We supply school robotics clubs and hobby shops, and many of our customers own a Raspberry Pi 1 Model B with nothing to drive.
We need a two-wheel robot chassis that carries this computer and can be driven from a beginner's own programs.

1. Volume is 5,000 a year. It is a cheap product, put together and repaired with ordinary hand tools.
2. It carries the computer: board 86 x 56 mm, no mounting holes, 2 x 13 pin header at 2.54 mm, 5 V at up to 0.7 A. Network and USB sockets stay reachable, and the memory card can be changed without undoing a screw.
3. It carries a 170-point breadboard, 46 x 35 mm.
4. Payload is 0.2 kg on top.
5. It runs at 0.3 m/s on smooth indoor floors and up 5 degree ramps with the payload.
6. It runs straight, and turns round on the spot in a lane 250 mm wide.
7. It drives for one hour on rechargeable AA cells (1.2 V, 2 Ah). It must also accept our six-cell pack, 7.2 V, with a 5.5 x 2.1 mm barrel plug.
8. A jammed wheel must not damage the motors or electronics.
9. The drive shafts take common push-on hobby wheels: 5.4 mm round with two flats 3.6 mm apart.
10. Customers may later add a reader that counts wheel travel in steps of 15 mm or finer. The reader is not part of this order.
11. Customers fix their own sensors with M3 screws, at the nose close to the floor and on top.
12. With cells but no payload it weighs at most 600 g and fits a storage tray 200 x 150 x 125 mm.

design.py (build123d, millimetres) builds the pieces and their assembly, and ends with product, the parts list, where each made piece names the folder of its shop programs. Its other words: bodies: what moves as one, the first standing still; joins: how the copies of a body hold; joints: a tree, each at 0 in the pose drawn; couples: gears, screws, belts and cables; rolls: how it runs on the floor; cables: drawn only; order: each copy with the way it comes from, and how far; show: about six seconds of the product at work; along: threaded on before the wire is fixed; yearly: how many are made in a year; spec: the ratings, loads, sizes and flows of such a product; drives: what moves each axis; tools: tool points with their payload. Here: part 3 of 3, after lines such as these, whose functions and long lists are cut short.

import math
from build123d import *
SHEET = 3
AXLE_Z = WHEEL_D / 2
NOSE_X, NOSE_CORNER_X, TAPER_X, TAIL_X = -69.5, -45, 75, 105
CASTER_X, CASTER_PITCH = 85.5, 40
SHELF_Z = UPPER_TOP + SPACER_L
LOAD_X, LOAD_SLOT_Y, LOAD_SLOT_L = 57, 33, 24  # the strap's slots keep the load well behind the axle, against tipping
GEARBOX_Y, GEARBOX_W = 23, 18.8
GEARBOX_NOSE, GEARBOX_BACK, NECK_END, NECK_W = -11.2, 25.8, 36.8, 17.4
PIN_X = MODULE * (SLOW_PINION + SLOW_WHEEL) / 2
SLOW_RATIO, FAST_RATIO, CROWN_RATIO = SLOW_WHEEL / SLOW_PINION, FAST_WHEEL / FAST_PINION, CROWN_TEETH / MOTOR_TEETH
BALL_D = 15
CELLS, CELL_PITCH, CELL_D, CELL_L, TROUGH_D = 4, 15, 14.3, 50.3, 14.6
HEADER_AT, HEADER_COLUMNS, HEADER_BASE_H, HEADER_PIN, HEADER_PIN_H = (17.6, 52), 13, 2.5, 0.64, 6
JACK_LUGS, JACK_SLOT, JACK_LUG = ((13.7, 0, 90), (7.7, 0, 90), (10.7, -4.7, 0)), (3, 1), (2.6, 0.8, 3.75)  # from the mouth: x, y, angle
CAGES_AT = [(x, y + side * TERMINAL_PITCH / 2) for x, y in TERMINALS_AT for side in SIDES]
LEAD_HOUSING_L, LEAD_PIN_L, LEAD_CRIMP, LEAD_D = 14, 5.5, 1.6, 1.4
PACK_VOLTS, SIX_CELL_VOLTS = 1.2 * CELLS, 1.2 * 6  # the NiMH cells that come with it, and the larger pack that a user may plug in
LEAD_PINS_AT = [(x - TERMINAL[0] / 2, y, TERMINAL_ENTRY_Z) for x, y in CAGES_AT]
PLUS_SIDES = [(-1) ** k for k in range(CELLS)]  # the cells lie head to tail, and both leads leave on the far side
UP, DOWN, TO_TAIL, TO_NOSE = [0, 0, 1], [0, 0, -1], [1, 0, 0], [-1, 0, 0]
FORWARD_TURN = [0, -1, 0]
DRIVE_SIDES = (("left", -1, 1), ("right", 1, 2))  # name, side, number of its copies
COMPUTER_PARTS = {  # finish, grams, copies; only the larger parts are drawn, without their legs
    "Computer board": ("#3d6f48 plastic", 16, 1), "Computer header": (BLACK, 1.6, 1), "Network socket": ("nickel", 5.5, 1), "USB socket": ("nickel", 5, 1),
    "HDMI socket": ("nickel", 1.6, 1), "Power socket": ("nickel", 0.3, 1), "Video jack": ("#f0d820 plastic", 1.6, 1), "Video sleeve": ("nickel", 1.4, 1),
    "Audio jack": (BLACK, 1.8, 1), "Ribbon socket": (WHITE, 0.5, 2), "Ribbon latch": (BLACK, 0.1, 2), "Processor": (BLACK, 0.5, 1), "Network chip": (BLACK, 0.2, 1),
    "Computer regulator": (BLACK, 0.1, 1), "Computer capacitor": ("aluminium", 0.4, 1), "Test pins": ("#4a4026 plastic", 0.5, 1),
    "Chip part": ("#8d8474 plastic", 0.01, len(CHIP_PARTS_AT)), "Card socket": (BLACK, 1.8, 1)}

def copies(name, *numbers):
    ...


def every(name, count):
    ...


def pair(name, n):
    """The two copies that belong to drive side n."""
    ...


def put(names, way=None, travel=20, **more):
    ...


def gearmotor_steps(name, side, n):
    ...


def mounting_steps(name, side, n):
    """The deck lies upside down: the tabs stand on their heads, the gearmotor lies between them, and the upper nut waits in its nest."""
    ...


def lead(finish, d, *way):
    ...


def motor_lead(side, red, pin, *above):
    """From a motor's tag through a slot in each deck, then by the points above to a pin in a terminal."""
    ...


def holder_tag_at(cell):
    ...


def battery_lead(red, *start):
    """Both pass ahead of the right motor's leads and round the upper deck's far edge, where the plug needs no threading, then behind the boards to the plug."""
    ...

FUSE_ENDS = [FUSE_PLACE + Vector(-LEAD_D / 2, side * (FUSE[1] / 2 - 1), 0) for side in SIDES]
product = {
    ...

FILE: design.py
    "joins": [
        # the rim's crush ribs are drawn as moulded, before the shaft flattens them
        # the tyre's beads drop behind the rim's lips, and it drives by the friction of its 2 % stretch
        *[[f"{a}-{n}", f"{b}-{n}", how] for _, _, n in DRIVE_SIDES for a, b, how in (
            ("Output core", "Inner stub", "press"), ("Output core", "Output gear", "press"),
            ("Encoder disc", "Inner stub", "press"), ("Rim", "Output gear", "press"), ("Tyre", "Rim", "snap"), ("Motor pinion", "Motor rotor", "press"),
            ("Motor strap", "Gearbox case", "snap"), ("Motor strap", "Gearbox lid", "snap"))],
        ["Caster shell-1", "Caster cup-1", "crimp"],
        *[[f"Holder spring-{k}", f"Holder eyelet-{k + CELLS * (plus < 0)}", "crimp"] for k, plus in enumerate(PLUS_SIDES, 1)],
        # the cells pass the troughs' lips, but it is their springs that hold them
        *[[cell, "Battery holder-1", "snap"] for cell in every("Cell", CELLS)],
        # the breadboard's pad only clings to the deck: tilted, it lets go, and the memory card behind it can be drawn
        *[["Breadboard backing-1", face, "glue"] for face in ("Upper deck-1", "Breadboard-1")],
        *[[pad, face, "glue"] for pad in every("Fixing pad", 2) for face in ("Upper deck-1", "Computer board-1")],
        ["Battery fuse-1", "Battery holder-1", "glue"], ["Board post-1", "Computer board-1", "glue"],
        *[[part, "Computer board-1", "solder"] for name, (_, _, count) in COMPUTER_PARTS.items() for part in every(name, count)
          if name not in ("Computer board", "Video sleeve", "Ribbon latch")],
        ["Video sleeve-1", "Video jack-1", "press"], *[[f"Ribbon latch-{n}", f"Ribbon socket-{n}", "press"] for n in (1, 2)],
        ["Memory card-1", "Card socket-1", "press"],
        *[[part, "Driver board-1", "solder"] for part in (
            "Header socket-1", *every("Socket tail", 2 * HEADER_COLUMNS), "Power jack-1", *every("Jack lug", len(JACK_LUGS)), *every("Terminal cage", len(CAGES_AT)))],
        ["Header socket-1", "Computer header-1", "press"], ["Battery plug-1", "Power jack-1", "press"]],  # sprung contacts
    "joints": [
        *[{"name": f"{name} {body}", "type": "hinge", "on": "frame", "moves": f"{name} {body}", "at": [x, side * GEARBOX_Y, AXLE_Z], "axis": axis}
          for name, side, _ in DRIVE_SIDES for body, x, axis in (
              ("wheel", 0, FORWARD_TURN), ("third gear", PIN_X, FORWARD_TURN), ("second gear", 0, FORWARD_TURN), ("crown gear", PIN_X, FORWARD_TURN), ("rotor", GEARBOX_BACK, TO_TAIL))],
        {"name": "caster", "type": "ball", "on": "frame", "moves": "caster ball", "at": [CASTER_X, 0, BALL_D / 2], "axis": UP}],
    "couples": [{"follows": f"{name} {follows}", "drive": f"{name} {drive}", "ratio": ratio, "between": [f"{a}-{n}", f"{b}-{n}"]}
                for name, side, n in DRIVE_SIDES for follows, drive, ratio, a, b in (
                    ("third gear", "wheel", -SLOW_RATIO, "Third gear", "Output gear"), ("second gear", "third gear", -SLOW_RATIO, "Second gear", "Third gear"),
                    ("crown gear", "second gear", -FAST_RATIO, "Crown gear", "Second gear"), ("rotor", "crown gear", -side * CROWN_RATIO, "Motor pinion", "Crown gear"))],
    # 4.44 mN m/A x 48 x 0.75 = 0.16 N m for each ampere above the 0.19 that the gearmotor takes unloaded: 0.078 N m at 0.68 A, 0.085 at 0.72 A.
    # Motor, bridge and sense resistor are 5.2 ohm, which passes 0.72 A at the 3.75 V that the cells keep when both stall. The tyres slip at about 0.5 A.
    # Rolling, 0.6 m/s2 and a 5 degree slope with the payload ask 0.024 N m (0.34 A) of each wheel; it can then make 104 rpm, and the duty holds it to 90.
    "drives": [{"joint": f"{name} wheel", "by": [f"Motor can-{n}", f"Motor rotor-{n}"], "rated": 0.078, "peak": 0.085, "speed": 540} for name, _, n in DRIVE_SIDES],
    "tools": [{"on": "Shelf-1", "at": [LOAD_X, 0, SHELF_Z + SHEET], "payload_kg": 0.2}],
    "rolls": {"along": TO_NOSE, "wheels": [*[[f"{name} wheel", f"Tyre-{n}"] for name, _, n in DRIVE_SIDES], ["caster.tilt", "Caster ball-1"]]},
    # Battery rail: 4 NiMH AA, 4.8 V behind 0.37 ohm (cells, holder, fuse, leads, plug, jack J1 and polarity guard Q1): 4.1 V at 1.99 A when driving, 3.75 V at 2.85 A
    # with both motors stalled. It feeds the step-up converter U5 and the motor bridges U4. Alkaline cells, 6 V, serve too, but for a shorter run.
    # The jack takes up to 11 V; U3 has no heat sink, so above about 8 V its thermal limit bounds the computer's current, and the duty holds the motors to 6 V.
    # 5 V rail: U5 makes 6.2 V or more of anything from 3 V up, and the regulator U3 (1 V dropout, 0.9 W to shed) 5 V of that, for the decoder U1, the inverter U2 and,
    # through pins 2 and 6 of the header, the computer (0.7 A).
    # 3.3 V rail: from the computer, header pin 1, 50 mA, for the switch inputs and the I2C socket.
    # Left motor: bridge A of U4, terminal J2, the near pair of leads. Right motor: bridge B, terminal J3, the far pair.
    # Equal direction lines put plus on one motor's red lead and the other's black, so that the rotors turn opposite ways and the wheels the same way.
    # Each bridge is limited to 0.74 A, at which the two shed 0.45 W.
    # No brake, encoder reader, sensor or stop button is fitted: pulling the plug stops everything.
    "cables": [
        motor_lead(-1, True, 0, ((28.5, -43, 78), (-0.8, -0.6, 0)), ((12, -55, 77.5), (-1, -0.1, 0)), ((-12, -48.5, 80), (-0.8, 0.5, 0.15)),
                   ((-29, -35.5, 85), (-0.6, 0.7, 0.35)), ((-39, -21, 92.4), (-0.25, 0.9, 0.45))),
        motor_lead(-1, False, 1, ((30, -41.5, 79.3), (-1, -0.35, 0)), ((12, -46.5, 78.5), (-1, -0.1, 0.05)), ((-13, -45, 82.3), (-0.9, 0.35, 0.25)),
                   ((-31, -34.5, 88.2), (-0.55, 0.7, 0.4)), ((-41.5, -18, 94.6), (-0.15, 0.9, 0.4))),
        motor_lead(1, True, 2, ((28, 37, 78.6), (-1, -0.15, 0.15)), ((0, 29, 84), (-1, -0.1, 0.1)), ((-32, 25, 86.8), (-0.9, -0.4, 0)),
                   ((-41.5, 5, 90), (-0.1, -0.9, 0.45))),
        motor_lead(1, False, 3, ((29, 36, 80.5), (-0.9, -0.3, 0.4)), ((13, 28.5, 90.3), (-0.9, -0.15, 0.4)), ((-11, 27, 95.6), (-1, 0, -0.1)),
                   ((-29, 23, 88.5), (-0.8, -0.5, -0.35)), ((-40.5, 9, 90.5), (-0.15, -0.8, 0.55))),
        lead("#d8324a rubber", LEAD_D, (holder_tag_at(0), (-1, 0.3, 0.2)), ((35.5, 31, 63), (-0.6, 0.25, -1)), (FUSE_ENDS[1], (0, -1, 0))),
        battery_lead(True, (FUSE_ENDS[0], (0, -1, 0)), ((28.5, -1.5, 56.5), (-1, 0, 0.25)), ((23, 4.5, 59), (0, 1, 0.25)), ((22.3, 38, 66), (0, 1, 0.2))),
        battery_lead(False, (holder_tag_at(-1), (-1, 0.5, 0.3)), ((70, 30.5, 68), TO_NOSE), ((36, 30.5, 68), TO_NOSE), ((24.5, 40, 67.5), (-0.2, 1, 0)))],
    "order": [
        *[step for drive in DRIVE_SIDES for step in gearmotor_steps(*drive)],
        {"group": "computer", "steps": [
            put([copy for name, (_, _, count) in COMPUTER_PARTS.items() for copy in every(name, count)]),
            put(every("Fixing pad", 2), DOWN), put("Board post-1", UP)]},
        {"group": "driver", "steps": [
            put("Driver board-1"), put(["Power jack-1", *every("Jack lug", len(JACK_LUGS))], UP), put(["Header socket-1", *every("Socket tail", 2 * HEADER_COLUMNS)], DOWN),
            *[put([f"Screw terminal-{n}", *pair("Terminal cage", n), *pair("Terminal screw", n)], UP) for _, _, n in DRIVE_SIDES]]},
        {"group": "battery", "steps": [
            put(["Battery holder-1", *every("Holder eyelet", 2 * CELLS), *every("Holder link", CELLS - 1), *every("Holder tag", 2), *every("Holder spring", CELLS)]),
            put(every("Holder screw", 2), UP, 30), put(copies("Nut", 5, 6), DOWN), put("Battery fuse-1", TO_NOSE)]},
        {"group": "breadboard", "steps": [put("Breadboard-1"), put("Breadboard backing-1", DOWN)]},
        {"group": "upper deck", "steps": [put("Upper deck-1"), put(copies("Spacer", *range(8, 12)), UP, 30), put(copies("Short screw", *range(14, 18)), DOWN)]},
        put("Lower deck-1"),
        *[step for drive in DRIVE_SIDES for step in mounting_steps(*drive)],
        put(copies("Spacer", 6, 7), DOWN, 30), put(copies("Short screw", 10, 11), UP),
        put(every("Spacer", 5), UP, 30), put(every("Short screw", 5), DOWN, 40),
        put(["Caster shell-1", "Caster cup-1", "Caster ball-1"], DOWN), put(copies("Short screw", 12, 13), DOWN),
        # for a change of cells these two nuts come off; the holder then lifts clear of the deck and slides out at the tail, and its unplugged lead follows
        put("@battery", UP, 30), put(copies("Nut", 7, 8), DOWN), *[put(cell, UP, 30) for cell in every("Cell", CELLS)],
        put("@upper deck", UP), put([*copies("Short screw", *range(6, 10)), "Low screw-1"], UP),
        put(every("Cable tie", 2), in_place="tied"),  # on the motor leads, which are threaded as the upper deck goes on
        *[put(f"@{name} wheel", [0, side, 0], 30) for name, side, _ in DRIVE_SIDES],
        put("@computer", UP), put("@driver", UP), put("Memory card-1", TO_NOSE, 25), put("@breadboard", path=[[0, 0, 2], [-40, 0, 0]]),
        *[put([f"Lead pin-{n}", f"Lead housing-{n}"], TO_NOSE, 10) for n in range(1, len(LEAD_PINS_AT) + 1)],
        put("Shelf-1", UP), put(copies("Short screw", *range(18, 22)), UP), put("Battery plug-1", TO_NOSE, 12)],
    "show": [
        {"light": True, "seconds": 0.5},
        {"move": {"roll": 300}, "seconds": 2},
        {"move": {"roll": -100}, "seconds": 2.5},
        {"move": {"roll": 0}, "seconds": 1}],
    "spec": {"size": [TAIL_X - NOSE_X, 128, 106], "grams": 560, "volts": PACK_VOLTS, "run_hours": 1},
}
